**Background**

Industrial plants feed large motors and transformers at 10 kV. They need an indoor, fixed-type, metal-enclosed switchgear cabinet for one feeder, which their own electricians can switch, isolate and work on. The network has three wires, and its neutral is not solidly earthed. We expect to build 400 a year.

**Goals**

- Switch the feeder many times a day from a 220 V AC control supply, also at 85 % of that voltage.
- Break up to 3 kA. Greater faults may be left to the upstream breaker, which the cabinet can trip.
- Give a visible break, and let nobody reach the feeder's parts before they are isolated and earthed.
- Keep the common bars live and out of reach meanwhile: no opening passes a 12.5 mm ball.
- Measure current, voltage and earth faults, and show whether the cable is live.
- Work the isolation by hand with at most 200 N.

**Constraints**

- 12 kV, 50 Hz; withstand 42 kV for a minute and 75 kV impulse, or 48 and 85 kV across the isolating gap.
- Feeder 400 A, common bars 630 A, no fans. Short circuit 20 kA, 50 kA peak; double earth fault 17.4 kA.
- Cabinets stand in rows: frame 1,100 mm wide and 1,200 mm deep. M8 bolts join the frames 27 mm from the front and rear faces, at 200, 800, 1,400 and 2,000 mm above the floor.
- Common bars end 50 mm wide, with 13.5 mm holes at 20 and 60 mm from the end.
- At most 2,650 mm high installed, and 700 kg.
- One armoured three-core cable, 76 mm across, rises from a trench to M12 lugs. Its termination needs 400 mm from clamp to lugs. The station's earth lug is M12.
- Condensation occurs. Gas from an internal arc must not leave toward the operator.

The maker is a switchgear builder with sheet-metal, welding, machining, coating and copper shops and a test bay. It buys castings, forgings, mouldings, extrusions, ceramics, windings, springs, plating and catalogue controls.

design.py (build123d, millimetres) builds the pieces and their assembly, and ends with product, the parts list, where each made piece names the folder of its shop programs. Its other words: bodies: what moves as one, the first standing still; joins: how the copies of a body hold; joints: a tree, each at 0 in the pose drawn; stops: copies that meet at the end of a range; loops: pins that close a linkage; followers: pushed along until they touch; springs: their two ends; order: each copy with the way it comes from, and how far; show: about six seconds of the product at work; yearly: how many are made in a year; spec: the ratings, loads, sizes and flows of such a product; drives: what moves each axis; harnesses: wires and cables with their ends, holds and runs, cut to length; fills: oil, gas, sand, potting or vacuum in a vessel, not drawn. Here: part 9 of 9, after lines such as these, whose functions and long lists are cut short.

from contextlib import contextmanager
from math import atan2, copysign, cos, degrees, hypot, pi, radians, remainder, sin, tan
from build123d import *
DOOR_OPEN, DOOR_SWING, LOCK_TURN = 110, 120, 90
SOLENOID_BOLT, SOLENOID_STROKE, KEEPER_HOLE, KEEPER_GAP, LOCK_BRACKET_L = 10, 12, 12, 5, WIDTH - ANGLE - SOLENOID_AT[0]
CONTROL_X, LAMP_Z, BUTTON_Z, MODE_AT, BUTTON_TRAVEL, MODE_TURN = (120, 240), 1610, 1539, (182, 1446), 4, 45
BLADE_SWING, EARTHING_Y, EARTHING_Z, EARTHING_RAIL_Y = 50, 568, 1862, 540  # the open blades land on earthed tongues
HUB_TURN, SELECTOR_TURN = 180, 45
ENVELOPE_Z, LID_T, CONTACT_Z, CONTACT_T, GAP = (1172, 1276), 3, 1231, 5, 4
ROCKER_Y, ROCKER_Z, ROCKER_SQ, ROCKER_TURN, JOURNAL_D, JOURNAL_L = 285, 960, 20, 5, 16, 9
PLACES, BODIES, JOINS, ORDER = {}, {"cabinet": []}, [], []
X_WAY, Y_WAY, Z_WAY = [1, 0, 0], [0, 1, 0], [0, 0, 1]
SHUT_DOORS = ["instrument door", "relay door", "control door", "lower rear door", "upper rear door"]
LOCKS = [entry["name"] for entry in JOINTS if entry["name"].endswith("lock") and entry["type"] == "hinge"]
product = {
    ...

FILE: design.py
    "fills": [{"in": f"Envelope-{k}", "of": "vacuum", "litres": 0.1} for k in (1, 2, 3)],
    "order": ORDER,
    "show": [  # isolate and earth, discharge the cable through the contactor, open up; then shut all, connect, and start
        {"move": {"hub": HUB_TURN, "selector lock": SOLENOID_STROKE}, "seconds": 1},
        {"move": {"selector": SELECTOR_TURN, "solenoid": SOLENOID_STROKE, "mode switch": MODE_TURN}, "seconds": 0.3},
        {"move": {"start button": BUTTON_TRAVEL, "contactor": ROCKER_TURN, "selector lock": 0}, "seconds": 0.3},
        {"move": {"start button": 0, "stop button": BUTTON_TRAVEL, "contactor": 0, "selector lock": SOLENOID_STROKE}, "seconds": 0.3},
        {"move": {"stop button": 0, **dict.fromkeys(SHUT_DOORS, 100)}, "seconds": 1.1},
        {"move": {"main door": -DOOR_OPEN, **dict.fromkeys(SHUT_DOORS, 0)}, "seconds": 1.3},
        {"move": {"selector": 0, "solenoid": 0, **dict.fromkeys(LOCKS, LOCK_TURN)}, "seconds": 0.4},
        {"move": {"hub": 0}, "seconds": 0.9},
        {"move": {"selector": -SELECTOR_TURN}, "seconds": 0.3},
        {"move": {"start button": BUTTON_TRAVEL, "contactor": ROCKER_TURN, "selector lock": 0}, "seconds": 0.3},
    ],
    # The floor is open to the cable trench: IP20 holds once the cabinet stands on it. The contactor's "motor" is its electromagnet
    "spec": {"grams": 550000, "volts": 12000, "amps": 400, "hz": 50, "ka": 4, "bil_kv": 75, "watts_lost": 300, "cooling": "AN", "ip": "IP20", "hot": {"Heater-1": 90},
             "work": [{"drive": "hub", "by": "arm", "out": "blade B", "travel": BLADE_SWING}, {"drive": "contactor", "by": "motor", "out": "pole B", "travel": GAP, "newtons": 150, "rated": 75000}],
             # The contactor breaks 4 kA; a greater fault is the upstream breaker's, and the interrupters are renewed after it. One of 20 kA, 50 kA peak,
             # pushes the busbars with 2500 N a metre, and the droppers with 2700 N a metre. A hand pulls the handle with 250 N.
             "loads": [{"on": "Busbar B-1", "newtons": 2000, "way": Y_WAY}, {"on": "Dropper B-1", "newtons": 1750, "way": X_WAY}, {"joint": "hub", "newton_metres": 75}],
             "mates": [["Busbar A-1", "bar end 50"], ["Busbar B-1", "bar end 50"], ["Busbar C-1", "bar end 50"], ["DIN rail-1", "DIN rail"], ["Control door-1", "22 mm hole"]]},
}
